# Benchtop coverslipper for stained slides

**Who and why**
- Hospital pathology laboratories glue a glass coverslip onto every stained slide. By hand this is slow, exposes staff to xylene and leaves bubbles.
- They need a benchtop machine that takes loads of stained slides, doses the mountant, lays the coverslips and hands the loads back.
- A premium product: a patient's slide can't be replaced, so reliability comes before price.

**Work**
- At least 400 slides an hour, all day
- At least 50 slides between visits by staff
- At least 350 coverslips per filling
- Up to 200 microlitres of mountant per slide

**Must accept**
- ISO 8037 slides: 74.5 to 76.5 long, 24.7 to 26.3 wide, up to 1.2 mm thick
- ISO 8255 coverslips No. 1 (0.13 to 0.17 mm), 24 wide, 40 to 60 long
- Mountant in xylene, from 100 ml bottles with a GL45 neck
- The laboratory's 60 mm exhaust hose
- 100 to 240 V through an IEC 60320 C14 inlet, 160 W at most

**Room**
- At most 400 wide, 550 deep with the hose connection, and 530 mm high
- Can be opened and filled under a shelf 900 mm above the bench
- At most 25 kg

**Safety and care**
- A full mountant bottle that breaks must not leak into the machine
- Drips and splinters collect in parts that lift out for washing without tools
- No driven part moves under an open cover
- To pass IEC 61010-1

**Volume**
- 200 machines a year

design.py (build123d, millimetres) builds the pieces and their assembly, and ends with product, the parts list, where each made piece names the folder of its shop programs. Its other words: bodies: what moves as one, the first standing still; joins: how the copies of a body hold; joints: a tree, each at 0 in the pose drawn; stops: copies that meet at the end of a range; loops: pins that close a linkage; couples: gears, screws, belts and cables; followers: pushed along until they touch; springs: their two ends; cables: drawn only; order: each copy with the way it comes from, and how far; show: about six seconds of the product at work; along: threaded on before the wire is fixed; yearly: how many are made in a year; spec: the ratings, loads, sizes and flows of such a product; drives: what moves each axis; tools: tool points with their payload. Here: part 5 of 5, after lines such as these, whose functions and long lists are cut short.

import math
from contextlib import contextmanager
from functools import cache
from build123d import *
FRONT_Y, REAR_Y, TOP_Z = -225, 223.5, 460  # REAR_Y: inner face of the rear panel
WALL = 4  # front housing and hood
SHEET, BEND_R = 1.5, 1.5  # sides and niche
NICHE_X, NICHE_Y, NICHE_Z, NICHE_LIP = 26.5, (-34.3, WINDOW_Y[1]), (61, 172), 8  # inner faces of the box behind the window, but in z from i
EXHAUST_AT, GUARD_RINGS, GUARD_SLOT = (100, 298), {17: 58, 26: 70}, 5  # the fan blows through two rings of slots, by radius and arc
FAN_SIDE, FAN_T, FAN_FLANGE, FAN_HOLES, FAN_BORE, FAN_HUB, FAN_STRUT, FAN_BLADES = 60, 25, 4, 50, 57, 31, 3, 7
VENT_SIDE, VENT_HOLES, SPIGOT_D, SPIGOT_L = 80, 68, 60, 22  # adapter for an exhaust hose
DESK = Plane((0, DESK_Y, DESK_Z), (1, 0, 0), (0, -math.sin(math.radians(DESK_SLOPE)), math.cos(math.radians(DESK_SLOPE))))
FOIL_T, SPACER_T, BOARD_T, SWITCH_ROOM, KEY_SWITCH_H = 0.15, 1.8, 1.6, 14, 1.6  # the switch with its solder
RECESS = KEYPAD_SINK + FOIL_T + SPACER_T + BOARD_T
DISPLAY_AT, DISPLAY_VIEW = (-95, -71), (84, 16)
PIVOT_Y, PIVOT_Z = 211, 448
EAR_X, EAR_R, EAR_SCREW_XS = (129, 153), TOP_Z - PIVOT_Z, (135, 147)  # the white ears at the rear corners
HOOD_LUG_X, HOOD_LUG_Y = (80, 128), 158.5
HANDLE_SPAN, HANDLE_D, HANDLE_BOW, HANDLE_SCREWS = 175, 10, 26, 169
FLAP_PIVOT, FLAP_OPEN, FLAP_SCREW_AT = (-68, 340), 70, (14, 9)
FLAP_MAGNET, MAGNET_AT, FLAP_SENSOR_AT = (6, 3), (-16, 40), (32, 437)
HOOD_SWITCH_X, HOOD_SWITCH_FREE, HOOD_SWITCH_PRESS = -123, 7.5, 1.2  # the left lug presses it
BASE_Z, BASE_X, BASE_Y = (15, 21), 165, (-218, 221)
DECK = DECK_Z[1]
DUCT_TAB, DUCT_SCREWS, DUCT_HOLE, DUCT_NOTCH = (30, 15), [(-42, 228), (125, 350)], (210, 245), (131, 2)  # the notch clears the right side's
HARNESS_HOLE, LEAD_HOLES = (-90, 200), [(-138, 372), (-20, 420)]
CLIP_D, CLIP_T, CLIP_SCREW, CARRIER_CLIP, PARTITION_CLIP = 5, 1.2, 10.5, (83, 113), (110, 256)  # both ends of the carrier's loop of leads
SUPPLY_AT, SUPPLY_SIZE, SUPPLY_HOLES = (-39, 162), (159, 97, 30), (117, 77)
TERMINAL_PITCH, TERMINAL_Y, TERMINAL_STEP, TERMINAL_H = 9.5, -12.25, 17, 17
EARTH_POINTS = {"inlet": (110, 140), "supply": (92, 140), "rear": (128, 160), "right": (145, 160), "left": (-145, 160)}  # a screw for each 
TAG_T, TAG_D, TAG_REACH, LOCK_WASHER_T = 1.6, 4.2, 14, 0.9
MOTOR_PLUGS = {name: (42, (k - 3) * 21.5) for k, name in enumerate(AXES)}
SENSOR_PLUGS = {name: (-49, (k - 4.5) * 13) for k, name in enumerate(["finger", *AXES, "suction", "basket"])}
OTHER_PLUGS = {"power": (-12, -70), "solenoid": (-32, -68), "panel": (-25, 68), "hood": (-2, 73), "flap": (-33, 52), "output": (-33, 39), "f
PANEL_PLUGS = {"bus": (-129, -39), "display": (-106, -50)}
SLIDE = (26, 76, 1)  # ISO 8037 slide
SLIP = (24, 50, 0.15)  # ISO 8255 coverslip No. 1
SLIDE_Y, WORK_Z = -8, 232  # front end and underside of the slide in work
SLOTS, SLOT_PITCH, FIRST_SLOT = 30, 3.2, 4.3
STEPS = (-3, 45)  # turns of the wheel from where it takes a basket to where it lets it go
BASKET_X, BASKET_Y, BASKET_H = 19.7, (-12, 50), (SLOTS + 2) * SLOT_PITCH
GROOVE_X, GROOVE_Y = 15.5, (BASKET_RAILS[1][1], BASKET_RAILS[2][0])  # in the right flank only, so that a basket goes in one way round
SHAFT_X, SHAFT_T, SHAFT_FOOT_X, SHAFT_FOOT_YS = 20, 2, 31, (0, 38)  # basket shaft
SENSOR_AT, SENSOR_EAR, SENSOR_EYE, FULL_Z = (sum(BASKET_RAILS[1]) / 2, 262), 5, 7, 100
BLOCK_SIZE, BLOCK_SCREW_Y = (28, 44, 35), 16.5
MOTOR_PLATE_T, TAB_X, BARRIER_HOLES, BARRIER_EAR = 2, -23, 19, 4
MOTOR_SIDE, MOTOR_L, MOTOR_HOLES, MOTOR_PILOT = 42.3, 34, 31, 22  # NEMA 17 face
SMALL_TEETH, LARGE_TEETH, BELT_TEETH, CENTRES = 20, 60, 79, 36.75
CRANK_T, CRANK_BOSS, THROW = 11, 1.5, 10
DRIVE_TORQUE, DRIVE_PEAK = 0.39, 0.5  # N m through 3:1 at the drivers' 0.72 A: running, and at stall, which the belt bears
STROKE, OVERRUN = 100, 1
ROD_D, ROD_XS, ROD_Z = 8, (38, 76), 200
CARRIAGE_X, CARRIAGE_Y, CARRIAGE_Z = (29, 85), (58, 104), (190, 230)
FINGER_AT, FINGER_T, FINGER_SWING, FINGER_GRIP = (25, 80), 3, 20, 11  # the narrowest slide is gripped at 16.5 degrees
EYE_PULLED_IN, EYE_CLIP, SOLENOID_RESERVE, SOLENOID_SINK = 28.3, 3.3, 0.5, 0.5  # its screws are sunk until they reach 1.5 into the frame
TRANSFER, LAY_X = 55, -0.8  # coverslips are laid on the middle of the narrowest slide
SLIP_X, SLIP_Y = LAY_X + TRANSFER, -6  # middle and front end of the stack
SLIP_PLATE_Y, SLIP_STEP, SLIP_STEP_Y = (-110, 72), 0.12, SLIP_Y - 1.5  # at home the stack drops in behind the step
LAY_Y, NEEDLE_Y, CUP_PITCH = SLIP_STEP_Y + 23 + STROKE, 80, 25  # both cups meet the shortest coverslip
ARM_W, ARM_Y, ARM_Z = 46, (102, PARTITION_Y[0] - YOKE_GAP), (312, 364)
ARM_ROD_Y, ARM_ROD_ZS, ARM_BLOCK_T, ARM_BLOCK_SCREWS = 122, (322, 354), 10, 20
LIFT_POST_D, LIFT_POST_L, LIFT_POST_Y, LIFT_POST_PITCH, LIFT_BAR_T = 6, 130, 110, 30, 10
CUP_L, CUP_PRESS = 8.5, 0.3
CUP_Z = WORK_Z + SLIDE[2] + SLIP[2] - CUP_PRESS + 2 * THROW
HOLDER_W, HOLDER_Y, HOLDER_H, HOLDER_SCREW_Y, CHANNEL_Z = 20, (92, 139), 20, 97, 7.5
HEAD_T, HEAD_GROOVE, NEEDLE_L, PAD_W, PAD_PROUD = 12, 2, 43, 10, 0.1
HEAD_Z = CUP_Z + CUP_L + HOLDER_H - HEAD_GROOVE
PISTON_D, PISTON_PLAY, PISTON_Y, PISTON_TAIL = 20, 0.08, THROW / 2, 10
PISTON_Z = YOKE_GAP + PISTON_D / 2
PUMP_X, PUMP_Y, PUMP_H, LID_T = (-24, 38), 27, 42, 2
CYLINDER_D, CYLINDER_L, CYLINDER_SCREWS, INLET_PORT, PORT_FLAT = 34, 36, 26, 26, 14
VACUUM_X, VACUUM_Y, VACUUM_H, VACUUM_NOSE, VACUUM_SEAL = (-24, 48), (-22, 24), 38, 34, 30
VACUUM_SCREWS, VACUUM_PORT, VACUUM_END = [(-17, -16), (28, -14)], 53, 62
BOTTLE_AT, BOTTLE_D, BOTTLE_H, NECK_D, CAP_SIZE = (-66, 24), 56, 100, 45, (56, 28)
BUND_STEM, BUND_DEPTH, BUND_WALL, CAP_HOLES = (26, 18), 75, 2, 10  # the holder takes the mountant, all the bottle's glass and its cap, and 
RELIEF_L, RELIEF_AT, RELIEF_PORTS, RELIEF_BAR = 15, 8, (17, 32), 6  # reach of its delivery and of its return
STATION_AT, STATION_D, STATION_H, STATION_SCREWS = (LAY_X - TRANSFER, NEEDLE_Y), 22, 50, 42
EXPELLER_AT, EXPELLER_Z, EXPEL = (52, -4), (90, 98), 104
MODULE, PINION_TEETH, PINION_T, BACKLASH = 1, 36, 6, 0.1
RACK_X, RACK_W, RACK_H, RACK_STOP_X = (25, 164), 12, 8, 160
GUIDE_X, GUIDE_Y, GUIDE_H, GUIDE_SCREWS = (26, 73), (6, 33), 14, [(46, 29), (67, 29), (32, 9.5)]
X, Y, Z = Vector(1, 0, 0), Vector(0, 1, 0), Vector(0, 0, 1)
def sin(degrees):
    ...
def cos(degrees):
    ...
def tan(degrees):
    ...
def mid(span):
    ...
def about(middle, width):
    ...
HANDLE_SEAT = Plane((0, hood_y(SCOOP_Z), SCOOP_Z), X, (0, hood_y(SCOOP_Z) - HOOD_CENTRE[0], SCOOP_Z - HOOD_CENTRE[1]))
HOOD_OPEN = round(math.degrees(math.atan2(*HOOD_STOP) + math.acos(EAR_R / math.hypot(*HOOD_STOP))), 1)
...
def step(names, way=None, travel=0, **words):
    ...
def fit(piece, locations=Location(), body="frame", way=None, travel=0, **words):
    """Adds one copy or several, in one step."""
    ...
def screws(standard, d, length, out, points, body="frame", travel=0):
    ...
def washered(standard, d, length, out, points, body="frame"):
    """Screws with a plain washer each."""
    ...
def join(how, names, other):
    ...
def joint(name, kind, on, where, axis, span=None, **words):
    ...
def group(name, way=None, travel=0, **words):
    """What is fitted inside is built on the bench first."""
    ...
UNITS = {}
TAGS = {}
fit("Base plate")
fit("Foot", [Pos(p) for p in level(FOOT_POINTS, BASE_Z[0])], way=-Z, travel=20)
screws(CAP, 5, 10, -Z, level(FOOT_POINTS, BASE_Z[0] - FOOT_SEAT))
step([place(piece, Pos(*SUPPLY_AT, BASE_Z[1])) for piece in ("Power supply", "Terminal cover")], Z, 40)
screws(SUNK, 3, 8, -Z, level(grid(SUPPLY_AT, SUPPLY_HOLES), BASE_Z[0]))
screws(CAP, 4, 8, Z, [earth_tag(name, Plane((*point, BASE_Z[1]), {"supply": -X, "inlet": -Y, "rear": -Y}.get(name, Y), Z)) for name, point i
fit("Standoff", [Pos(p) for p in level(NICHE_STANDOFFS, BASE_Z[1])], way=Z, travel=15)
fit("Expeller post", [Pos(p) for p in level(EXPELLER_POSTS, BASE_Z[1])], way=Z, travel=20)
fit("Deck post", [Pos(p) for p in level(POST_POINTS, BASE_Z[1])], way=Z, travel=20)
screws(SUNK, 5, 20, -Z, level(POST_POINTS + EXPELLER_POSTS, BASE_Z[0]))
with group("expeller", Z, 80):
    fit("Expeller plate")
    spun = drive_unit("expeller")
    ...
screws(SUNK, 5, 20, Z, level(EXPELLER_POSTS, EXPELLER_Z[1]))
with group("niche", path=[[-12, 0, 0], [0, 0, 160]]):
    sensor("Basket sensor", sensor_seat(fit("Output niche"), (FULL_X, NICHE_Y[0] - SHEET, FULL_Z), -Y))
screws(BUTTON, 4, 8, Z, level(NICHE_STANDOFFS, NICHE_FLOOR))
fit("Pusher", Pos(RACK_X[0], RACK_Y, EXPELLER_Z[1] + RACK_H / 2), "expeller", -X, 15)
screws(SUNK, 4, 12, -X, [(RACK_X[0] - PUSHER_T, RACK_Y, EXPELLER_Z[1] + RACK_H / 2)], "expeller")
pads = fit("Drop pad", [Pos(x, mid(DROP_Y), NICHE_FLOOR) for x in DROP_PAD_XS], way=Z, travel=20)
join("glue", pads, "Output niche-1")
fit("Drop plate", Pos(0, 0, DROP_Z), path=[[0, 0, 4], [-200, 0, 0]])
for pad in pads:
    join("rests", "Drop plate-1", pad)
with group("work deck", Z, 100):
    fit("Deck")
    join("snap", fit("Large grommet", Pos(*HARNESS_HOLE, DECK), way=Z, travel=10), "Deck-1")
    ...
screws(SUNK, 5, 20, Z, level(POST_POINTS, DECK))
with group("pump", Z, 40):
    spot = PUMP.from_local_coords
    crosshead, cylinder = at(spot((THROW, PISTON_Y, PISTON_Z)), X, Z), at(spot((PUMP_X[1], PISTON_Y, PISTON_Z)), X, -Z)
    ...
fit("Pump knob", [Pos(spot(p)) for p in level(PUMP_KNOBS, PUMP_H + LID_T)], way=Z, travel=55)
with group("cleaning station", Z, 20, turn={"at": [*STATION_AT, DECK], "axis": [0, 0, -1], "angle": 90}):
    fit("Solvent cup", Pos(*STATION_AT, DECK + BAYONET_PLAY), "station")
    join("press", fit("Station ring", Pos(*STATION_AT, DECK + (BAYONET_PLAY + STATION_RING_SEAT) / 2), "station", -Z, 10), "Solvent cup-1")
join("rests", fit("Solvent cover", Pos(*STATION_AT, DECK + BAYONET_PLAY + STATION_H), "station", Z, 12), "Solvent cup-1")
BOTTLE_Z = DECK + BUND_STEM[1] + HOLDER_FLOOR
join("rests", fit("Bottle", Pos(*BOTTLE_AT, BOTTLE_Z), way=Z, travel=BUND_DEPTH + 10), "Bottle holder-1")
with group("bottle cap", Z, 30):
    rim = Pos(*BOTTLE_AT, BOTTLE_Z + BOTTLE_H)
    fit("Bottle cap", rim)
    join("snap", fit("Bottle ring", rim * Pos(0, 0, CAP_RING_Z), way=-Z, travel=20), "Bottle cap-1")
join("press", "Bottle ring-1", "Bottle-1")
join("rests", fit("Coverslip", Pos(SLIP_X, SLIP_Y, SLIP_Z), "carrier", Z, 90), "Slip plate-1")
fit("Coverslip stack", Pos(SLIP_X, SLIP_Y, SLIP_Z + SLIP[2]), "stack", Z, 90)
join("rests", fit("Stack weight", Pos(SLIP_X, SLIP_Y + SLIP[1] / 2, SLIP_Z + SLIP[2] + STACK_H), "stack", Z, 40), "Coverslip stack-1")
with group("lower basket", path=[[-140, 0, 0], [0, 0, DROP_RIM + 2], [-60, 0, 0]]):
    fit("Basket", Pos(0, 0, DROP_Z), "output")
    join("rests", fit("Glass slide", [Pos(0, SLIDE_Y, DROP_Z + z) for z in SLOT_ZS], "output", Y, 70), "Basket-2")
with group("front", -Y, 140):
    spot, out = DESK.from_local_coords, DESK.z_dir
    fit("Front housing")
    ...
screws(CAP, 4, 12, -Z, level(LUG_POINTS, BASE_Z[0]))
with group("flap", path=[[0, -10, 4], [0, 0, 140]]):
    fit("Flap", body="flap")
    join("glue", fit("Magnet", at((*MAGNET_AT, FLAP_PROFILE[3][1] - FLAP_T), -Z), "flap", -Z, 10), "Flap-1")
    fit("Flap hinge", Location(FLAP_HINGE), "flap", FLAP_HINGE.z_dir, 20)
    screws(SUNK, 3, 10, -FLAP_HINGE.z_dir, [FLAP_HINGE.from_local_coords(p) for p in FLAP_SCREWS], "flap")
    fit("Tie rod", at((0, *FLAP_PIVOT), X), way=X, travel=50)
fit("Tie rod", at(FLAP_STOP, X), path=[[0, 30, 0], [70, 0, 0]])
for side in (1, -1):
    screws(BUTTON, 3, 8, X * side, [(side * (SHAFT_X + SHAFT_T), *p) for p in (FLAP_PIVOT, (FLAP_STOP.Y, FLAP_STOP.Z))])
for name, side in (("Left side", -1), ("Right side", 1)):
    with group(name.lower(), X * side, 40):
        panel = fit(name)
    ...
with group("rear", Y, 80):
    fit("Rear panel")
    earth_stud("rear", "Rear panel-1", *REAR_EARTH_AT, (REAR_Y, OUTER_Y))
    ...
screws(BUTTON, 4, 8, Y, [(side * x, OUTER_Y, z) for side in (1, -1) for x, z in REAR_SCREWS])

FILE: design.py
with group("hood", path=[[0, -20, 25], [0, -60, 60], [0, 0, 200]]):
    fit("Hood", body="hood")
    fit("Handle", Location(HANDLE_SEAT), "hood", HANDLE_SEAT.z_dir, 20)
    screws(BUTTON, 3, 8, -HANDLE_SEAT.z_dir, [HANDLE_SEAT.from_local_coords((x, 0, -WALL)) for x in about(0, HANDLE_SCREWS)], "hood")
    for side in (1, -1):
        lug = fit("Hood lug", at((0, PIVOT_Y, PIVOT_Z), Z * side, X * side), "hood", -Z, 30)
        join("glue", lug, "Hood-1")
        washered(BUTTON, 3, 10, X * side, SKIRT_SCREWS[side], "hood")
        end = at((side * HOOD_LUG_X[1], PIVOT_Y, PIVOT_Z), X * side)
        barrel, pin = step([place("Hinge barrel", end, "hood"), place("Hinge shaft", end)], X * side, 60)
        join("press", barrel, lug)
        join("press", pin, fit("Hood ear", Pos(side * mid(EAR_X), PIVOT_Y, PIVOT_Z), way=X * side, travel=30))
screws(BUTTON, 4, 10, Y, [(side * x, OUTER_Y, PIVOT_Z) for side in (1, -1) for x in EAR_SCREW_XS])

joint("basket", "slide", "frame", (0, mid(BASKET_Y), WORK_Z), Z, [-turns * SLOT_PITCH for turns in STEPS[::-1]], comes_out=True)
joint("slide", "slide", "basket", (0, mid(BASKET_Y), WORK_Z), Y, (0, STROKE), comes_out=True, after={"carrier shaft": -STROKE * CARRIER_TURN})
joint("carrier", "slide", "frame", (mid(ROD_XS), mid(CARRIAGE_Y), ROD_Z), Y, (-OVERRUN, STROKE + OVERRUN))
joint("idler", "hinge", "frame", IDLER, Z)
# With no slide the finger runs on, trips its switch and rests on that with 2.5 N
joint("finger", "hinge", "carrier", (*FINGER_AT, FINGER_Z), -Z, (0, FINGER_SWING), after={"carrier shaft": -STROKE * CARRIER_TURN})
joint("solenoid", "slide", "carrier", COIL_END, X, (0, -2 * LINK[0]))
joint("switch", "slide", "carrier", SWITCH_TIP, -SWITCH.y_dir, (0, 0.7))
joint("hood switch", "slide", "frame", HOOD_SWITCH_TIP, -Z, (-HOOD_SWITCH_PRESS, 0.2))
joint("fan", "hinge", "frame", FAN.origin, Y)
joint("transfer", "slide", "frame", (SLIP_X, ARM_ROD_Y, mid(ARM_Z)), X, (-TRANSFER, 0))
joint("lift", "slide", "transfer", (SLIP_X, LIFT_POST_Y, mid(ARM_Z)), Z, (-2 * THROW, 0))
joint("plunger", "slide", "frame", crosshead.position, X, (-2 * THROW, 0))
joint("vacuum piston", "slide", "frame", piston.position, VACUUM.x_dir, (-2 * THROW, 0))
joint("expeller", "slide", "frame", (mid(GUIDE_X), RACK_Y, EXPELLER_Z[1] + RACK_H / 2), -X, (-OVERRUN, EXPEL + OVERRUN), after={"output": EXPEL})
joint("output", "slide", "frame", (0, mid(BASKET_Y), DROP_Z), -X, (GROOVE_X - BASKET_GUIDE_X, OUTPUT_END), lifts_off=True)
joint("stack", "slide", "frame", (SLIP_X, SLIP_Y + SLIP[1] / 2, SLIP_Z), Z, (0, MAGAZINE_TOP - SLIP_Z), comes_out=True)
joint("station", "hinge", "frame", (*STATION_AT, DECK), -Z, (0, 90), holds_by=["Station ring-1", "Deck-1"])
joint("flap", "hinge", "frame", (0, *FLAP_PIVOT), X, (0, FLAP_OPEN), holds_by="hand")
joint("hood", "hinge", "frame", (0, PIVOT_Y, PIVOT_Z), -X, (0, HOOD_OPEN), holds_by=["Hinge barrel-1", "Hinge shaft-1"])


# ---- Leads and hoses
# Fixed runs are tied into a loom; its ties and the leads' plugs are left out
CABLES = []
MOTOR_LEAD, SENSOR_LEAD, HOSE = (3.5, "grey plastic"), (2.5, "black plastic"), (4, "clear")
PLUG_H, PANEL_PLUG_H, LANE_R = 10, 6, 7.5


def run(d, corners, body="frame"):
    """Points and directions along straight runs, each corner rounded to three diameters."""
    points = [Vector(p) for p in corners]
    ways = [(b - a).normalized() for a, b in zip(points, points[1:])]
    through = [(points[0], ways[0])]
    for corner, before, after in zip(points[1:], ways, ways[1:]):
        back = 3.1 * d * tan(before.get_angle(after) / 2)
        through += [(corner - before * back, before), (corner + after * back, after)]
    return [[body, [round(v, 2) for v in p], [round(v, 3) for v in way]] for p, way in through + [(points[-1], ways[-1])]]


def cable(kind, *legs):
    """Each leg is a list of corners, or (body, corners); between two legs the cable hangs free."""
    d, finish = kind
    CABLES.append({"d": d, "finish": finish, "through": [p for leg in legs for p in (run(d, leg[1], leg[0]) if isinstance(leg, tuple) else run(d, leg))]})


def plug(where, y):
    """From the plane y behind the controller into one of its sockets."""
    top = CONTROLLER.from_local_coords((*where, PLUG_H))
    return [(top.X, y, top.Z), tuple(top)]


def riser(lane, z, where):
    """From height z up through the deck's harness hole, in one of its lanes, to a socket."""
    x, y = HARNESS_HOLE[0] + LANE_R * cos(36 * lane), HARNESS_HOLE[1] + LANE_R * sin(36 * lane)
    return [(x, y, z), (x, y, plug(where, y)[0][2]), *plug(where, y)]


def motor_socket(name):
    """Where the motor's lead leaves it, and which way."""
    seat = DRIVES[name][0]
    way = seat.x_dir.rotate(Axis((0, 0, 0), seat.z_dir), SOCKET_TURN.get(name, 0))
    return seat.from_local_coords((CENTRES, 0, MOTOR_L - BLOCK_SIZE[2] - 5)) + way * (MOTOR_SIDE / 2 + 4), way


def barrier_socket(name):
    return DRIVES[name][0].from_local_coords((TAB_X - MOTOR_PLATE_T - 5.5, 0, FLAG_Z + 6))

def from_socket(socket, way, length):
    return [socket, socket + way * length]


def terminal(k, length):
    """Straight into a screw terminal of the supply: line, neutral, earth, two for 0 V, two for 24 V."""
    screw = Vector(SUPPLY_AT[0] + (SUPPLY_SIZE[0] - TERMINAL_STEP) / 2 + 3.3, SUPPLY_AT[1] + TERMINAL_Y + (k - 3) * TERMINAL_PITCH, BASE_Z[1] + TERMINAL_H + 1.3)
    return from_socket(screw, X, length)[::-1]


def from_tag(name, length):
    return from_socket(TAGS[name].from_local_coords((TAG_REACH, 0, TAG_D / 2)), TAGS[name].x_dir, length)


def through_clip(body, side, before, after):
    """One of the two leads that lie side by side in a clip, along x."""
    middle = CLIPS[body].from_local_coords((side * CLIP_D / 4, 0, CLIP_D / 2 + CLIP_T))
    return [middle + X * before, middle + X * after]


def inlet_tab(x, y, to_y):
    tab = INLET.from_local_coords((x, y, -32))
    return [tab, (tab.X, to_y, tab.Z)]


for name, length, corners, lane, z in (("pump", 15, [(-28, -88, 153), (88, -88, 153), (88, 140, 153), (-70, 140, 153)], 7, 153),
                                       ("expeller", 29, [(143, 108, 84), (-70, 150, 84)], 6, 84),
                                       ("step", 32, [(94, -10, 158), (94, 146, 158), (-112, 146, 158)], 5, 158),
                                       ("carrier", 18, [(12, 212, 148), (-60, 212, 148)], 4, 148)):
    cable(MOTOR_LEAD, from_socket(*motor_socket(name), length) + corners + riser(lane, z, MOTOR_PLUGS[name]))
for name, corners, lane, z in (("pump", [(-155.5, -106, 138), (104, -106, 138), (104, 157, 138), (-60, 157, 138)], 8, 138),
                               ("expeller", [(21.5, 114, 54), (0, 140, 72)], 9, 72),
                               ("step", [(-30.5, -86, 138), (99, -86, 138), (99, 152, 143), (-50, 152, 143)], 0, 143),
                               ("carrier", [(144.5, 168, 138), (-30, 168, 133)], 1, 133)):
    cable(SENSOR_LEAD, from_socket(barrier_socket(name), Z, 15) + corners + riser(lane, z, SENSOR_PLUGS[name]))
for name, length, corners, y in (("transfer", 11.5, [(-10, 217, 301.5)], 217),
                                 ("lift", 14, [(103.4, 180, 429), (-143, 180, 429), (-143, 200, 365), (-148, 200, 345)], 200),
                                 ("vacuum", 13, [(-25, 164, 369), (-25, 213, 369), (-80, 213, 344.5)], 213)):
    cable(MOTOR_LEAD, from_socket(*motor_socket(name), length) + corners + plug(MOTOR_PLUGS[name], y))
for name, length, corners, y in (("transfer", 19, [(-14, 190, 354.5), (-14, 190, 286.5)], 190),
                                 ("lift", 15, [(-3, 194, 362), (-19, 196, 345), (-19, 196, 299.5)], 196),
                                 ("vacuum", 17, [(-130.5, 192, 364), (-60, 192, 364), (-60, 192, 312.5)], 192)):
    cable(SENSOR_LEAD, from_socket(barrier_socket(name), -Y, length) + corners + plug(SENSOR_PLUGS[name], y))
(switch_x, switch_z), (sensor_x, sensor_z) = LEAD_HOLES
cable(SENSOR_LEAD, from_socket(VACUUM.from_local_coords((VACUUM_PORT, PISTON_Y, VACUUM_H + 28)), -Y, 12)
      + [(switch_x, 72, switch_z), (switch_x, 204, switch_z), (-66, 204, 358), (-66, 204, 325.5)] + plug(SENSOR_PLUGS["suction"], 204))
lead_x, under, over = -SHAFT_X - 9, *about(sensor_z, 3)
cable(SENSOR_LEAD, from_socket(Vector(lead_x, SENSOR_AT[0], SENSOR_AT[1] + 4.5), Z, 20)
      + [(lead_x, 46, 310), (lead_x, 46, under), (lead_x, 85, under), (sensor_x, 115, under), (sensor_x, 202, under), (sensor_x, 202, 338.5)] + plug(SENSOR_PLUGS["basket"], 202))
cable(SENSOR_LEAD, from_socket(Vector(lead_x + 3, FLAP_SENSOR_AT[0] + 13, FLAP_SENSOR_AT[1]), Y, 12)
      + [(lead_x + 3, 88, over), (sensor_x, 115, over), (sensor_x, 206, over), (sensor_x, 206, 332)] + plug(OTHER_PLUGS["flap"], 206))
cable(SENSOR_LEAD, from_socket(HOOD_SWITCH.from_local_coords((0, -5, 2.9)), -Z, 38) + [(HOOD_SWITCH_X, 187, 372), (-86, 187, 372)] + plug(OTHER_PLUGS["hood"], 187))
cable(SENSOR_LEAD, from_socket(Vector(FULL_X, NICHE_Y[0] - SHEET - 9, FULL_Z - 4.5), -Z, 48) + [(-132, 118, 47.5), (-132, 118, 112)] + riser(2, 112, OTHER_PLUGS["output"]))
duct_y, duct_z = DUCT_HOLE
coil, contact = from_socket(SOLENOID.from_local_coords((8, 6, 16)), Y, 12.5), from_socket(SWITCH.from_local_coords((0, -5, 2.9)), X, 8)
for start, side, reach, y, z, socket in ((coil + [coil[1] + X * 17], -1, 18, duct_y - 1.8, duct_z + 1, OTHER_PLUGS["solenoid"]), (contact, 1, 24, duct_y + 1.8, duct_z + 1, SENSOR_PLUGS["finger"])):
    fixed, (behind_board, _) = through_clip("frame", side, reach, -reach), plug(socket, y)
    cable(SENSOR_LEAD, ("carrier", start + through_clip("carrier", side, -10, 12)), [fixed[0] - Z * 18] + fixed + [(fixed[1].X - 10, y, z), (behind_board[0], y, z)] + plug(socket, y))
fan_x, fan_z = EXHAUST_AT[0], EXHAUST_AT[1] - FAN_SIDE / 2  # its lead lies in a loop, so that the rear panel comes off
cable(SENSOR_LEAD, [(fan_x, REAR_Y - 2, fan_z), (fan_x, REAR_Y - 2, 250), (fan_x, 178, 243), (30, 178, 243), (20, duct_y, duct_z - 2), (-91, duct_y, duct_z - 2)] + plug(OTHER_PLUGS["fan"], duct_y))
bus, ribbon = [DESK.from_local_coords((*PANEL_PLUGS[name], -RECESS - PANEL_PLUG_H)) for name in ("bus", "display")]
cable(MOTOR_LEAD, from_socket(bus, -DESK.z_dir, 20) + [(110, -113, 148), (110, 163, 148), (20, 163, 128)] + riser(3, 128, OTHER_PLUGS["panel"]))
cable((1, "grey plastic"), from_socket(ribbon, -DESK.z_dir, 22) + from_socket(DESK.from_local_coords((DISPLAY_AT[0] - 19, DISPLAY_AT[1] + 8.5, -DISPLAY_DEPTH - BOARD_T - 5)), -DESK.z_dir, 11)[::-1])
for finish, k, z, pin, lane in (("red plastic", 5, 100, -2, 1.5), ("black plastic", 4, 96, 2, -1.5)):
    x, y, socket = HARNESS_HOLE[0] + lane / 4, HARNESS_HOLE[1] + lane, (OTHER_PLUGS["power"][0] + pin, OTHER_PLUGS["power"][1])
    start = terminal(k, 18)[::-1]
    cable((2, finish), start + [(start[1].X, start[1].Y, z), (x, y, z), (x, y, DECK + 14)] + plug(socket, y - 10))
# The rear panel's leads lie in loops, so that it stands off 150 for wiring and service; the earth leads are the last to come taut
LIVE_LOOP_Y, EARTH_LOOP_Y = 76, 30
for finish, k, x in (("brown plastic", 0, -7), ("blue plastic", 1, 7)):
    (tab, turn), (_, screw) = inlet_tab(x, 14, LIVE_LOOP_Y), terminal(k, 30)
    cable((2.4, finish), [tab, turn, (tab.X, LIVE_LOOP_Y, screw.Z), (tab.X, screw.Y, screw.Z), screw])
EARTH = (2.6, "#7fb72a plastic")
cable(EARTH, inlet_tab(0, -14, EARTH_LOOP_Y) + from_tag("inlet", EARTH_POINTS["inlet"][1] - TAG_REACH - EARTH_LOOP_Y)[::-1])
cable(EARTH, from_tag("supply", 12) + terminal(2, 18))
tag, stud = from_tag("rear", 92), from_tag("rear stud", 16)
cable(EARTH, tag + [(tag[1].X, tag[1].Y, stud[1].Z)] + stud[::-1])
for name in ("right", "left"):
    cable(EARTH, from_tag(name, 30) + from_tag(f"{name} stud", 16)[::-1])

# Mountant from the bottle to the pump and on to the needle, and back from the relief valve; vacuum from the cylinder to the cups
inlet, over_cap = from_socket(PUMP.from_local_coords((PUMP_X[1] + INLET_PORT, PISTON_Y + PORT_FLAT + 24, PISTON_Z)), Y, 12.5), BOTTLE_Z + BOTTLE_H + 26
cable(HOSE, [(*BOTTLE_AT, BOTTLE_Z + 8), (*BOTTLE_AT, over_cap), (inlet[1].X, inlet[1].Y, over_cap)] + inlet[::-1])
delivery = from_socket(OUTLET.from_local_coords((0, -RELIEF_PORTS[0], RELIEF_AT)), Y, 22)
cable(HOSE, delivery + [(delivery[1].X, delivery[1].Y, 380), (delivery[1].X, 76, 380)], ("lift", from_socket(Vector(LAY_X, NEEDLE_Y, HEAD_Z + HEAD_T + 24), Z, 12)[::-1]))
back_x = BOTTLE_AT[0] + CAP_HOLES
cable(HOSE, from_socket(OUTLET.from_local_coords((RELIEF_PORTS[1], 0, RELIEF_AT)), Z, 13) + [(back_x, -34, 285), (back_x, -34, over_cap + 8), (back_x, BOTTLE_AT[1], over_cap + 8), (back_x, BOTTLE_AT[1], BOTTLE_Z + BOTTLE_H - 10)])
cable(HOSE, from_socket(VACUUM.from_local_coords((VACUUM_END + 13, PISTON_Y, PISTON_Z)), -Z, 25),
      ("lift", from_socket(Vector(SLIP_X - HOLDER_W / 2 - 13, LAY_Y, CUP_Z + CUP_L + CHANNEL_Z), -X, 12)[::-1]))


def copies(piece):
    shape = SHAPES[piece]()
    return [location * shape for location in PLACES[piece]]


if __name__ == "__main__":
    assembly = Compound(children=[
        *copies("Base plate"),  # Base plate
        *copies("Foot"),  # Foot
        *copies("Cap screw M5x10"),  # Cap screw M5x10
        *copies("Power supply"),  # Power supply
        *copies("Terminal cover"),  # Terminal cover
        *copies("Countersunk screw M3x8"),  # Countersunk screw M3x8
        *copies("Earth tag"),  # Earth tag
        *copies("Lock washer"),  # Lock washer
        *copies("Cap screw M4x8"),  # Cap screw M4x8
        *copies("Standoff"),  # Standoff
        *copies("Expeller post"),  # Expeller post
        *copies("Deck post"),  # Deck post
        *copies("Countersunk screw M5x20"),  # Countersunk screw M5x20
        *copies("Expeller plate"),  # Expeller plate
        *copies("Bearing block"),  # Bearing block
        *copies("Drive shaft"),  # Drive shaft
        *copies("Bearing inner ring"),  # Bearing inner ring
        *copies("Bearing outer ring"),  # Bearing outer ring
        *copies("Lower bearing inner ring"),  # Lower bearing inner ring
        *copies("Lower bearing outer ring"),  # Lower bearing outer ring
        *copies("Motor plate"),  # Motor plate
        *copies("Clinch nut M3"),  # Clinch nut M3
        *copies("Button screw M4x10"),  # Button screw M4x10
        *copies("Motor caps"),  # Motor caps
        *copies("Motor stator"),  # Motor stator
        *copies("Motor shaft"),  # Motor shaft
        *copies("Cap screw M3x6"),  # Cap screw M3x6
        *copies("Motor pulley"),  # Motor pulley
        *copies("Set screw M3x6"),  # Set screw M3x6
        *copies("Shaft pulley"),  # Shaft pulley
        *copies("Set screw M4x6"),  # Set screw M4x6
        *copies("Drive belt"),  # Drive belt
        *copies("Home flag"),  # Home flag
        *copies("Large washer"),  # Large washer
        *copies("Button screw M4x8"),  # Button screw M4x8
        *copies("Light barrier"),  # Light barrier
        *copies("Cap screw M3x8"),  # Cap screw M3x8
        *copies("Countersunk screw M4x16"),  # Countersunk screw M4x16
        *copies("Pinion"),  # Pinion
        *copies("Rack"),  # Rack
        *copies("Rack guide"),  # Rack guide
        *copies("Cap screw M3x20"),  # Cap screw M3x20
        *copies("Output niche"),  # Output niche
        *copies("Basket sensor"),  # Basket sensor
        *copies("Pusher"),  # Pusher
        *copies("Countersunk screw M4x12"),  # Countersunk screw M4x12
        *copies("Drop pad"),  # Drop pad
        *copies("Drop plate"),  # Drop plate
        *copies("Deck"),  # Deck
        *copies("Large grommet"),  # Large grommet
        *copies("Wheel seal"),  # Wheel seal
        *copies("Shaft seal"),  # Shaft seal
        *copies("Wheel shaft"),  # Wheel shaft
        *copies("Eccentric"),  # Eccentric
        *copies("Roller inner ring"),  # Roller inner ring
        *copies("Roller outer ring"),  # Roller outer ring
        *copies("Button screw M3x12"),  # Button screw M3x12
        *copies("Slide rail"),  # Slide rail
        *copies("Countersunk screw M4x20"),  # Countersunk screw M4x20
        *copies("Carriage"),  # Carriage
        *copies("Rod bush"),  # Rod bush
        *copies("Carrier rod"),  # Carrier rod
        *copies("Carrier rod block"),  # Carrier rod block
        *copies("Carrier plate"),  # Carrier plate
        *copies("Stop pin"),  # Stop pin
        *copies("Grip finger"),  # Grip finger
        *copies("Finger pivot"),  # Finger pivot
        *copies("Pad hub"),  # Pad hub
        *copies("Finger pad"),  # Finger pad
        *copies("Washer M3"),  # Washer M3
        *copies("Button screw M3x8"),  # Button screw M3x8
        *copies("Solenoid frame"),  # Solenoid frame
        *copies("Solenoid spring"),  # Solenoid spring
        *copies("Solenoid plunger"),  # Solenoid plunger
        *copies("Countersunk screw M3x6"),  # Countersunk screw M3x6
        *copies("Link pin"),  # Link pin
        *copies("Switch case"),  # Switch case
        *copies("Switch plunger"),  # Switch plunger
        *copies("Cap screw M2x10"),  # Cap screw M2x10
        *copies("Cable clip"),  # Cable clip
        *copies("Washer M4"),  # Washer M4
        *copies("Slip plate"),  # Slip plate
        *copies("Slip plate screw"),  # Slip plate screw
        *copies("Slip magazine"),  # Slip magazine
        *copies("Stack support"),  # Stack support
        *copies("Cap screw M4x20"),  # Cap screw M4x20
        *copies("Slip guide"),  # Slip guide
        *copies("Slip gate"),  # Slip gate
        *copies("Cap screw M3x16"),  # Cap screw M3x16
        *copies("Idler"),  # Idler
        *copies("Idler post"),  # Idler post
        *copies("Washer M5"),  # Washer M5
        *copies("Cap screw M5x35"),  # Cap screw M5x35
        *copies("Lock nut M5"),  # Lock nut M5
        *copies("Carrier belt"),  # Carrier belt
        *copies("Belt clamp"),  # Belt clamp
        *copies("Cap screw M3x10"),  # Cap screw M3x10
        *copies("Waste tray"),  # Waste tray
        *copies("Partition"),  # Partition
        *copies("Small grommet"),  # Small grommet
        *copies("Transfer crank"),  # Transfer crank
        *copies("Cap screw M4x6"),  # Cap screw M4x6
        *copies("Arm carriage"),  # Arm carriage
        *copies("Post bush"),  # Post bush
        *copies("Transfer head"),  # Transfer head
        *copies("Lift post"),  # Lift post
        *copies("Cup holder"),  # Cup holder
        *copies("Set screw M5x5"),  # Set screw M5x5
        *copies("Cup fitting"),  # Cup fitting
        *copies("Cup"),  # Cup
        *copies("Laying pad"),  # Laying pad
        *copies("Hose fitting"),  # Hose fitting
        *copies("Cap screw M4x16"),  # Cap screw M4x16
        *copies("Needle"),  # Needle
        *copies("Check valve"),  # Check valve
        *copies("Lift spring"),  # Lift spring
        *copies("Lift bar"),  # Lift bar
        *copies("Arm rod"),  # Arm rod
        *copies("Arm rod block"),  # Arm rod block
        *copies("Vacuum cylinder"),  # Vacuum cylinder
        *copies("Vacuum piston"),  # Vacuum piston
        *copies("Piston seal"),  # Piston seal
        *copies("Cap seal"),  # Cap seal
        *copies("Vacuum cap"),  # Vacuum cap
        *copies("Vacuum switch"),  # Vacuum switch
        *copies("Cap screw M4x45"),  # Cap screw M4x45
        *copies("Hood switch case"),  # Hood switch case
        *copies("Hood switch plunger"),  # Hood switch plunger
        *copies("Vapour duct"),  # Vapour duct
        *copies("Board standoff"),  # Board standoff
        *copies("Controller board"),  # Controller board
        *copies("Station socket"),  # Station socket
        *copies("Button screw M4x12"),  # Button screw M4x12
        *copies("Basket"),  # Basket
        *copies("Glass slide"),  # Glass slide
        *copies("Transport wheel"),  # Transport wheel
        *copies("Set screw M4x10"),  # Set screw M4x10
        *copies("Right shaft wall"),  # Right shaft wall
        *copies("Basket guide"),  # Basket guide
        *copies("Left shaft wall"),  # Left shaft wall
        *copies("Flap sensor"),  # Flap sensor
        *copies("Countersunk screw M5x25"),  # Countersunk screw M5x25
        *copies("Bottle holder"),  # Bottle holder
        *copies("Pump housing"),  # Pump housing
        *copies("Crosshead"),  # Crosshead
        *copies("Plunger"),  # Plunger
        *copies("Plunger seal"),  # Plunger seal
        *copies("Pump cylinder"),  # Pump cylinder
        *copies("Cap screw M3x40"),  # Cap screw M3x40
        *copies("Relief valve"),  # Relief valve
        *copies("Pump lid"),  # Pump lid
        *copies("Pump knob"),  # Pump knob
        *copies("Solvent cup"),  # Solvent cup
        *copies("Station ring"),  # Station ring
        *copies("Solvent cover"),  # Solvent cover
        *copies("Bottle"),  # Bottle
        *copies("Bottle cap"),  # Bottle cap
        *copies("Bottle ring"),  # Bottle ring
        *copies("Coverslip"),  # Coverslip
        *copies("Coverslip stack"),  # Coverslip stack
        *copies("Stack weight"),  # Stack weight
        *copies("Front housing"),  # Front housing
        *copies("Housing lug"),  # Housing lug
        *copies("Cap screw M4x12"),  # Cap screw M4x12
        *copies("Hood buffer"),  # Hood buffer
        *copies("Panel board"),  # Panel board
        *copies("Keypad spacer"),  # Keypad spacer
        *copies("Keypad foil"),  # Keypad foil
        *copies("Small blue key"),  # Small blue key
        *copies("Small grey key"),  # Small grey key
        *copies("Blue key"),  # Blue key
        *copies("Grey key"),  # Grey key
        *copies("Green key"),  # Green key
        *copies("Red key"),  # Red key
        *copies("Display case"),  # Display case
        *copies("Display screen"),  # Display screen
        *copies("Display screw"),  # Display screw
        *copies("Flap"),  # Flap
        *copies("Magnet"),  # Magnet
        *copies("Flap hinge"),  # Flap hinge
        *copies("Countersunk screw M3x10"),  # Countersunk screw M3x10
        *copies("Tie rod"),  # Tie rod
        *copies("Left side"),  # Left side
        *copies("Clinch nut M4"),  # Clinch nut M4
        *copies("Earth stud"),  # Earth stud
        *copies("Nut M4"),  # Nut M4
        *copies("Right side"),  # Right side
        *copies("Rear panel"),  # Rear panel
        *copies("Fan frame"),  # Fan frame
        *copies("Fan rotor"),  # Fan rotor
        *copies("Vent flange"),  # Vent flange
        *copies("Vent spigot"),  # Vent spigot
        *copies("Button screw M3x5"),  # Button screw M3x5
        *copies("Mains inlet"),  # Mains inlet
        *copies("Hood"),  # Hood
        *copies("Handle"),  # Handle
        *copies("Hood lug"),  # Hood lug
        *copies("Button screw M3x10"),  # Button screw M3x10
        *copies("Hinge barrel"),  # Hinge barrel
        *copies("Hinge shaft"),  # Hinge shaft
        *copies("Hood ear"),  # Hood ear
    ])

BEAD = about(NEEDLE_Y - SLIP_STEP_Y - SLIP[1] / 2, SLIP[1] - 8)  # the part of the stroke in which the pump doses: the coverslip's place is under the needle

CRANK = {"rated": DRIVE_TORQUE, "peak": DRIVE_PEAK}
product = {
    "name": "CTM 6 automated glass coverslipper",
    "yearly": 200,
    "pieces": PIECES,
    "bodies": BODIES,
    "joins": JOINS,
    "joints": JOINTS,
    "stops": [
        {"joint": "carrier", "at": -OVERRUN, "between": ["Rod bush-1", "Carrier rod block-1"]},
        {"joint": "carrier", "at": STROKE + OVERRUN, "between": ["Rod bush-3", "Carrier rod block-2"]},
        {"joint": "expeller", "at": -OVERRUN, "between": ["Pusher-1", "Rack guide-1"]},
        {"joint": "expeller", "at": EXPEL + OVERRUN, "between": [RACK_STOP, "Rack guide-1"]},
        {"joint": "finger", "at": 0, "between": ["Grip finger-1", "Stop pin-1"]},
        {"joint": "station", "at": 0, "between": ["Solvent cup-1", "Station socket-1"]},
        {"joint": "output", "at": GROOVE_X - BASKET_GUIDE_X, "between": ["Basket-2", "Basket guide-1"]},
        {"joint": "output", "at": OUTPUT_END, "between": ["Basket-2", "Drop plate-1"]},
        {"joint": "stack", "at": 0, "between": ["Coverslip stack-1", "Coverslip-1"]},
        {"joint": "flap", "at": 0, "between": ["Flap-1", "Left shaft wall-1"]},
        {"joint": "flap", "at": FLAP_OPEN, "between": ["Flap hinge-1", "Tie rod-2"]},
        {"joint": "hood", "at": 0, "between": ["Hood-1", "Front housing-1"]},
        {"joint": "hood", "at": HOOD_OPEN, "between": ["Hood-1", "Rear panel-1"]},
    ],
    "loops": [
        {"between": ["transfer", "transfer roller"], "type": "slot", "at": TRANSFER_PIN, "axis": [0, -1, 0], "along": [0, 0, 1]},
        {"between": ["plunger", "pump roller"], "type": "slot", "at": PUMP_PIN, "axis": [0, 0, 1], "along": [0, 1, 0]},
        {"between": ["vacuum piston", "vacuum roller"], "type": "slot", "at": VACUUM_PIN, "axis": [0, -1, 0], "along": [1, 0, 0]},
        {"between": ["solenoid", "finger"], "type": "slot", "at": list(EYE), "axis": [0, 0, 1], "along": [0, 1, 0]},
    ],
    "couples": [
        {"follows": "basket", "drive": "step shaft", "ratio": -SLOT_PITCH / 360, "between": ["Basket-1", "Transport wheel-1"]},
        {"follows": "expeller shaft", "drive": "expeller", "ratio": math.degrees(2 / (MODULE * PINION_TEETH)), "between": ["Pinion-1", "Rack-1"]},
        {"follows": "carrier", "drive": "carrier shaft", "ratio": -math.radians(LARGE_R), "between": ["Belt clamp-1", CARRIER_PULLEY], "belt": "Carrier belt-1"},
        {"follows": "idler", "drive": "carrier shaft", "between": ["Idler-1", CARRIER_PULLEY], "belt": "Carrier belt-1"},
        *COUPLES,
    ],
    "followers": [
        {"joint": "lift", "between": ["Lift bar-1", LIFT_ROLLER], "toward": -1},
        {"joint": "switch", "between": ["Switch plunger-1", "Grip finger-1"], "toward": -1},
        {"joint": "hood switch", "between": ["Hood switch plunger-1", "Hood lug-2"], "toward": -1},
    ],
    "springs": [
        {"copy": "Lift spring-1", "from": ["lift", [*posts[0], HEAD_Z + HEAD_T]], "to": ["transfer", [*posts[0], ARM_Z[0] - 1]]},
        {"copy": "Solenoid spring-1", "from": ["carrier", list(COIL_END)], "to": ["solenoid", list(EYE + X * EYE_CLIP)]},
    ],
    "drives": [
        {"joint": "step shaft", "by": UNITS["step"], **CRANK, "speed": 720},
        {"joint": "carrier shaft", "by": UNITS["carrier"], **CRANK, "speed": 300},
        {"joint": "expeller", "by": UNITS["expeller"], "rated": 20, "peak": 26, "speed": 50},
        {"joint": "finger", "by": ["Solenoid frame-1", "Solenoid plunger-1"], "rated": 0.03, "peak": 0.085, "speed": 200},  # 1.9 N at the grip, 5.3 N pulled in
        {"joint": "transfer shaft", "by": UNITS["transfer"], **CRANK, "speed": 240},
        {"joint": "lift shaft", "by": UNITS["lift"], **CRANK, "speed": 360},
        {"joint": "pump shaft", "by": UNITS["pump"], **CRANK, "speed": 180},
        {"joint": "vacuum shaft", "by": UNITS["vacuum"], **CRANK, "speed": 400},
    ],
    "tools": [
        {"on": "Cup holder-1", "at": [SLIP_X, LAY_Y, CUP_Z], "payload_kg": 0.0006},
        {"on": "Carrier plate-1", "at": [0, SLIDE_Y + SLIDE[1], WORK_Z], "payload_kg": 0.005},
        {"on": "Basket-1", "at": [0, SLIDE_Y + SLIDE[1] / 2, BASKET_Z + BASKET_H], "payload_kg": 0.25},  # a second full basket, waiting on the first
    ],
    # Mains, 100-240 V, 160 VA: inlet, two-pole switch and two T 1.6 A fuses, brown and blue leads to the supply; earth to a screw of its own in the base,
    # and from four more to the supply and to a stud in each metal panel.
    # 24 V, 6.5 A from the supply, red and black leads to the controller: T 3.15 A and a sealed relay for motors and solenoid, T 1.6 A for the relay's coil, the fan and the 5 V rail.
    # 5 V, 1 A from the controller's converter: processor, drivers' logic, light barriers, panel board and display.
    # Seven stepper motors, rated 0.85 A a phase: each on its own A4988 module (2 A) set to 0.72 A, so that it stalls at what its belt bears, by a grey four-core lead.
    # Seven light barriers, basket sensor, vacuum switch and finger switch: each on an input of the processor, by a black lead.
    # Flap sensor, output sensor and the fan's signal: each on the controller's port expander, by a black lead. An open flap pauses all axes, a full output holds the next basket back, a standing fan ends the run.
    # Fan, 0.08 A: runs whenever the mains is on, and draws air in through the side window, over the deck and out through the vapour duct.
    # Solenoid, 0.1 A, rated to stay on: MOSFET and freewheel diode, by a black lead that hangs in a loop between two clips.
    # Keys and display: a port expander on the panel board, by the grey bus lead.
    # Stop: the red key has a wire of its own, fed from the panel and led through the hood switch by a black lead. The key, the lifted hood or a break in those leads clears a latch that drops the relay and resets all drivers, until a new start sets it.
    # Plugs: the twelve sensor leads have one pin-out, on three-pin JST PH; the hood switch has a JST ZH and the fan a Molex KK 254, which fit no other socket.
    # The display's lead ties its R/W pin and its lamp's return to 0 V; it is drawn as one core
    "cables": CABLES,
    "order": ORDER,
    "show": [
        {"move": {"hood": 80}, "seconds": 0.6},  # to fill up; nothing runs until hood and flap are shut
        {"move": {"hood": 0}, "seconds": 0.6},
        {"move": {"flap": FLAP_OPEN}, "seconds": 0.3},
        {"move": {"flap": 0}, "seconds": 0.3},
        {"move": {"pump shaft": 180}, "seconds": 0.3},
        {"move": {"finger": FINGER_GRIP}, "seconds": 0.1},
        {"move": {"carrier shaft": -BEAD[0] * CARRIER_TURN, "slide": BEAD[0]}, "seconds": 0.4},
        {"move": {"carrier shaft": -BEAD[1] * CARRIER_TURN, "slide": BEAD[1], "pump shaft": 0}, "seconds": 0.6},
        {"move": {"carrier shaft": -STROKE * CARRIER_TURN, "slide": STROKE}, "seconds": 0.2},
        {"move": {"finger": 0, "lift shaft": 180}, "seconds": 0.4},
        {"move": {"vacuum shaft": 180}, "seconds": 0.3},
        {"move": {"lift shaft": 0}, "seconds": 0.3},
        {"move": {"transfer shaft": 180}, "seconds": 0.6},
        {"move": {"lift shaft": 180}, "seconds": 0.5},
        {"move": {"vacuum shaft": 0}, "seconds": 0.3},
        {"move": {"lift shaft": 0, "finger": FINGER_GRIP}, "seconds": 0.3},
        {"move": {"carrier shaft": 0, "slide": 0, "expeller": EXPEL, "output": EXPEL - PUSHER_GAP}, "seconds": 0.9},
        {"move": {"finger": 0}, "seconds": 0.1},
        {"move": {"step shaft": 360, "expeller": 0, "lift shaft": 180}, "seconds": 0.5},  # the needle parks in its solvent
        {"move": {"step shaft": STEPS[1] * 360}, "seconds": 1.2},
    ],
    "spec": {
        "size": [355, 450 + SPIGOT_L, 460], "grams": 20000, "volts": 230, "watts": 160,
        "work": [
            {"drive": "pump shaft", "by": "motor", "out": "plunger", "travel": 2 * THROW, "newtons": 13, "rated": 1000 * DRIVE_TORQUE},  # the relief valve's pressure and the seal's drag
            {"drive": "vacuum shaft", "by": "motor", "out": "vacuum piston", "travel": 2 * THROW, "newtons": 26, "rated": 1000 * DRIVE_TORQUE},  # -70 kPa and the greased seal's drag
            {"drive": "transfer shaft", "by": "motor", "out": "transfer", "travel": TRANSFER, "newtons": 3, "rated": 1000 * DRIVE_TORQUE},
        ],
        "flows": [
            {"of": "mountant in xylene", "bar": RELIEF_BAR, "bore": 2, "in": list(PUMP.from_local_coords((PUMP_X[1] + INLET_PORT, PISTON_Y + PORT_FLAT + 22, PISTON_Z))),
             "out": list(OUTLET.from_local_coords((0, 2 - RELIEF_PORTS[0], RELIEF_AT)))},
            {"of": "mountant in xylene", "bar": RELIEF_BAR, "bore": 1, "in": [LAY_X, NEEDLE_Y, HEAD_Z + HEAD_T + 22], "out": [LAY_X, NEEDLE_Y, HEAD_Z - NEEDLE_L + 2]},
            {"of": "air", "bar": 0.6, "bore": 1.4, "in": [SLIP_X, LAY_Y + CUP_PITCH / 2, CUP_Z + 2], "out": [SLIP_X - HOLDER_W / 2 - 11, LAY_Y, CUP_Z + CUP_L + CHANNEL_Z]},
        ],
    },
}
